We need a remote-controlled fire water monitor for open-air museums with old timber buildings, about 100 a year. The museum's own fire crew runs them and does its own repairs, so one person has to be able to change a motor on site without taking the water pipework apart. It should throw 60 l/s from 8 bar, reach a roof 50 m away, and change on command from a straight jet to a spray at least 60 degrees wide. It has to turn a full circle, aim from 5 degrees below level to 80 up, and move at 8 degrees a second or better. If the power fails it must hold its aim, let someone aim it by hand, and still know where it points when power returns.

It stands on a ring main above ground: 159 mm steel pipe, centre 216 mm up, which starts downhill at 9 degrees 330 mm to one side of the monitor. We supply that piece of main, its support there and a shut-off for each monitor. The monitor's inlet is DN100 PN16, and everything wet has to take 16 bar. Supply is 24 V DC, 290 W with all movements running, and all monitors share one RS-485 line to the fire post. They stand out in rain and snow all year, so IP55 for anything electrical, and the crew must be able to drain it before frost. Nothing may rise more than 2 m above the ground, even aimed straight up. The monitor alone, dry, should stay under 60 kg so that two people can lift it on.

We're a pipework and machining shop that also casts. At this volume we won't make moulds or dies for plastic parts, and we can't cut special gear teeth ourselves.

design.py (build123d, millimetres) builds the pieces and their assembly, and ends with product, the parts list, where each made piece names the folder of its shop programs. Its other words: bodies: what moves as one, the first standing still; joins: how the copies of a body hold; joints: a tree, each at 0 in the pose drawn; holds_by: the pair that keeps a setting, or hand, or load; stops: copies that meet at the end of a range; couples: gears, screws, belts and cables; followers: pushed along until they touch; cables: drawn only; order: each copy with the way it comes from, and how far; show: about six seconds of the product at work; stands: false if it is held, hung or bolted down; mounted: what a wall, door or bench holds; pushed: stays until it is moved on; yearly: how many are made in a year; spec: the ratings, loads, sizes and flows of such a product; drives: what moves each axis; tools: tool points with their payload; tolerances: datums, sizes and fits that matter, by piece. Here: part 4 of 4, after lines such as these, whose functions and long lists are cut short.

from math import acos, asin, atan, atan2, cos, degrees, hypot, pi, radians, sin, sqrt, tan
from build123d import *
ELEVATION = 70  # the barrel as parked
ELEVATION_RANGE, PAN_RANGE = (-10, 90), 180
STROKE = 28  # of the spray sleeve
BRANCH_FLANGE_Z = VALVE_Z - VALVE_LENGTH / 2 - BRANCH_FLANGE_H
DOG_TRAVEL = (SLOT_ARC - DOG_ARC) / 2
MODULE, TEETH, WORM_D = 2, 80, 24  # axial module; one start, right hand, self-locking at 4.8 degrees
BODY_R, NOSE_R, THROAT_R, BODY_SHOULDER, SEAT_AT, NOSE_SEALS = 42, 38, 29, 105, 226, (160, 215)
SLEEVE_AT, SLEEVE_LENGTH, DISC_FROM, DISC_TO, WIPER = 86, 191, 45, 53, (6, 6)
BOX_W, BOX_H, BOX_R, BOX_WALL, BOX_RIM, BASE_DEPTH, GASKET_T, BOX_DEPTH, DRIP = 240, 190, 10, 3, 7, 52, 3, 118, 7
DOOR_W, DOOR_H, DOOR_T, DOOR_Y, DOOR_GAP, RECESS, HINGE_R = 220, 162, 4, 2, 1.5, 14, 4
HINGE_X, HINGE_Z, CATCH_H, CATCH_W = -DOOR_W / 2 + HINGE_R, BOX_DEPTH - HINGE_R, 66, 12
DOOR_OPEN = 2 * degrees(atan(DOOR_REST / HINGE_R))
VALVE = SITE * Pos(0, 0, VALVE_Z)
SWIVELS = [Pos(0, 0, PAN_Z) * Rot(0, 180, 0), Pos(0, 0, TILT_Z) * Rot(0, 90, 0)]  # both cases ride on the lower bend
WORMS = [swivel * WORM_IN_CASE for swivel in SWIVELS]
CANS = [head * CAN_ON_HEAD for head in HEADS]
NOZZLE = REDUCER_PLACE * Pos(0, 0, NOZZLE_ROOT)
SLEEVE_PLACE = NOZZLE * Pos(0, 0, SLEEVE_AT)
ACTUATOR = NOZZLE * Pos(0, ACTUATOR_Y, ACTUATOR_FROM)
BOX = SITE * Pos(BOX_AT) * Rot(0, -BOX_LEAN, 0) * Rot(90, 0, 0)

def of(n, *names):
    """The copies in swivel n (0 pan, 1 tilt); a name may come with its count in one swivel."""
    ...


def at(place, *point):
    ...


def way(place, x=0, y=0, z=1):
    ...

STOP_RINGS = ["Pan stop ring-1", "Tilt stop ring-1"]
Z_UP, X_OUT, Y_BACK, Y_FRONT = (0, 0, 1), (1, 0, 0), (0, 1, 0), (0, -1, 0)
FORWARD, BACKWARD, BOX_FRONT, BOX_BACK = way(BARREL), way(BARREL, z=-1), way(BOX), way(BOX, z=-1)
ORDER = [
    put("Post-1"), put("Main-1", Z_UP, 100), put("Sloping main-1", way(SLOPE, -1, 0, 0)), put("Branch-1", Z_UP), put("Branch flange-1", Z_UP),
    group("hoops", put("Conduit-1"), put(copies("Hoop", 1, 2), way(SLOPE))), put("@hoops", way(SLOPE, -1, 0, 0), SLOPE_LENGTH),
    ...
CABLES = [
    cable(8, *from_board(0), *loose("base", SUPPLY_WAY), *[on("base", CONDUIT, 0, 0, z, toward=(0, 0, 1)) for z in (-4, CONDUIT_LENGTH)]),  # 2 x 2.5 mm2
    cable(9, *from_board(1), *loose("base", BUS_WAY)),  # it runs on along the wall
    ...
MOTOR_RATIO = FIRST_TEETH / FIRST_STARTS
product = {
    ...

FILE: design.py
    "joints": [
        {"name": "valve", "type": "hinge", "on": "base", "moves": "valve", "at": at(VALVE), "axis": way(VALVE, 0, -1, 0), "range": [0, 90], "holds_by": ["Valve lever-1", "Notch plate-1"]},
        {"name": "pan", "type": "hinge", "on": "base", "moves": "pan link", "at": at(SWIVELS[0]), "axis": Z_UP, "range": [-PAN_RANGE, PAN_RANGE]},
        {"name": "stop dog", "type": "hinge", "on": "pan link", "moves": "stop dog", "at": at(SWIVELS[0]), "axis": way(SWIVELS[0]), "range": [-DOG_TRAVEL, DOG_TRAVEL]},
        {"name": "tilt", "type": "hinge", "on": "pan link", "moves": "barrel", "at": at(SWIVELS[1]), "axis": [-1, 0, 0], "range": [end - ELEVATION for end in ELEVATION_RANGE]},
        {"name": "spray", "type": "slide", "on": "barrel", "moves": "sleeve", "at": at(SLEEVE_PLACE), "axis": BACKWARD, "range": [0, STROKE]},
        *[{"name": f"{name} worm", "type": "hinge", "on": "pan link", "moves": f"{name} worm", "at": at(worm), "axis": way(worm)} for name, worm in zip(("pan", "tilt"), WORMS)],
        *[{"name": f"{name} rotor", "type": "hinge", "on": "pan link", "moves": f"{name} rotor", "at": at(can), "axis": way(can)} for name, can in zip(("pan", "tilt"), CANS)],
        {"name": "door", "type": "hinge", "on": "base", "moves": "door", "at": at(BOX, HINGE_X, DOOR_Y, HINGE_Z), "axis": way(BOX, 0, -1, 0), "range": [0, round(DOOR_OPEN)], "holds_by": ["Magnet-1", "Magnet-3"]},
    ],
    "followers": [{"joint": "stop dog", "between": ["Stop dog-1", STOP_RINGS[0]], "pushed": True}],
    "stops": [
        *[{"joint": "pan", "at": end, "between": ["Stop dog-1", "Worm case-1"]} for end in (-PAN_RANGE, PAN_RANGE)],
        *[{"joint": "stop dog", "at": end, "between": ["Stop dog-1", "Worm case-1"]} for end in (-DOG_TRAVEL, DOG_TRAVEL)],
        *[{"joint": "tilt", "at": end - ELEVATION, "between": [STOP_RINGS[1], "Stop block-1"]} for end in ELEVATION_RANGE],
        *[{"joint": "valve", "at": end, "between": ["Valve lever-1", "Notch plate-1"]} for end in (0, 90)],
        *[{"joint": "spray", "at": end, "between": ["Actuator rod-1", "Actuator case-1"]} for end in (0, STROKE)],
        *[{"joint": "door", "at": end, "between": ["Box door-1", "Box lid-1"]} for end in (0, round(DOOR_OPEN))],
    ],
    "couples": [
        {"follows": "pan worm", "drive": "pan", "ratio": -TEETH, "between": of(0, "Worm shaft", "Worm wheel")},
        {"follows": "tilt worm", "drive": "tilt", "ratio": TEETH, "between": of(1, "Worm shaft", "Worm wheel")},
        {"follows": "pan rotor", "drive": "pan worm", "ratio": -MOTOR_RATIO, "between": of(0, "Motor worm", "First wheel")},
        {"follows": "tilt rotor", "drive": "tilt worm", "ratio": -MOTOR_RATIO, "between": of(1, "Motor worm", "First wheel")},
    ],
    # At a friction of 0.1, 0.64 N m x 12 x 0.73 x 80 x 0.435 gives 195 N m at the motor's rating, and 390 at the bridges' limit of 11 A; from rest, at 0.15, that limit starts 265.
    # The main worms lock themselves.
    "drives": [
        {"joint": "pan", "by": of(0, "Motor stator", "Motor rotor"), "rated": 100, "peak": 390, "speed": 9},
        {"joint": "tilt", "by": of(1, "Motor stator", "Motor rotor"), "rated": 150, "peak": 390, "speed": 9},
        {"joint": "spray", "by": ["Actuator case-1", "Actuator rod-1"], "rated": 500, "peak": 500, "speed": 6},
    ],
    "tools": [{"on": "Spray sleeve-1", "at": at(SLEEVE_PLACE, 0, 0, SLEEVE_LENGTH), "payload_kg": 0}],
    "tolerances": {"together": [["Pan stop ring", "Journal"], ["Tilt stop ring", "Journal"]]},  # the holes of the wheel pins
    "cables": CABLES,
    "order": ORDER,
    "show": [
        {"move": {"tilt": -40, "pan": -45}, "seconds": 1.5},
        {"move": {"pan": 60}, "seconds": 1.5},
        {"move": {"spray": STROKE, "tilt": -65}, "seconds": 1},
        {"move": {"pan": -30}, "seconds": 1.5},
        {"move": {"spray": 0, "tilt": 0, "pan": 0, "valve": 90}, "seconds": 1.5},
    ],
    "stands": False,
    "mounted": ["Post-1"],  # it goes on into the ground, and more posts carry the main
    "spec": {
        "grams": 45000 + 38000,  # estimates: the monitor dry, and the valve, bolts, main, post and stand that are drawn with it
        "volts": 24, "watts": 290, "ip": 55,
        "loads": [{"on": "Nozzle body-1", "newtons": 2300, "way": BACKWARD, "at": at(NOZZLE, 0, 0, SEAT_AT)},
                  {"on": "Actuator case-1", "newtons": 500, "way": BACKWARD, "at": at(ACTUATOR)}, {"on": "Box lid-1", "newtons": 200, "way": BOX_BACK, "at": at(BOX, 0, BOX_H / 2 - 5, BOX_DEPTH)},
                  *[{"in": copy, "bar": 16} for copy in ("Spool-1", "Quarter elbow-2", "Nozzle body-1")]],
        "flows": [{"of": "water", "bar": 8, "in": [0, 0, BRANCH_FLANGE_Z - 20], "out": at(SLEEVE_PLACE, 0, 0, SLEEVE_LENGTH - 10), "open": {"valve": 0}, "shut": {"valve": 90}, "bore": 7}],
    },
}
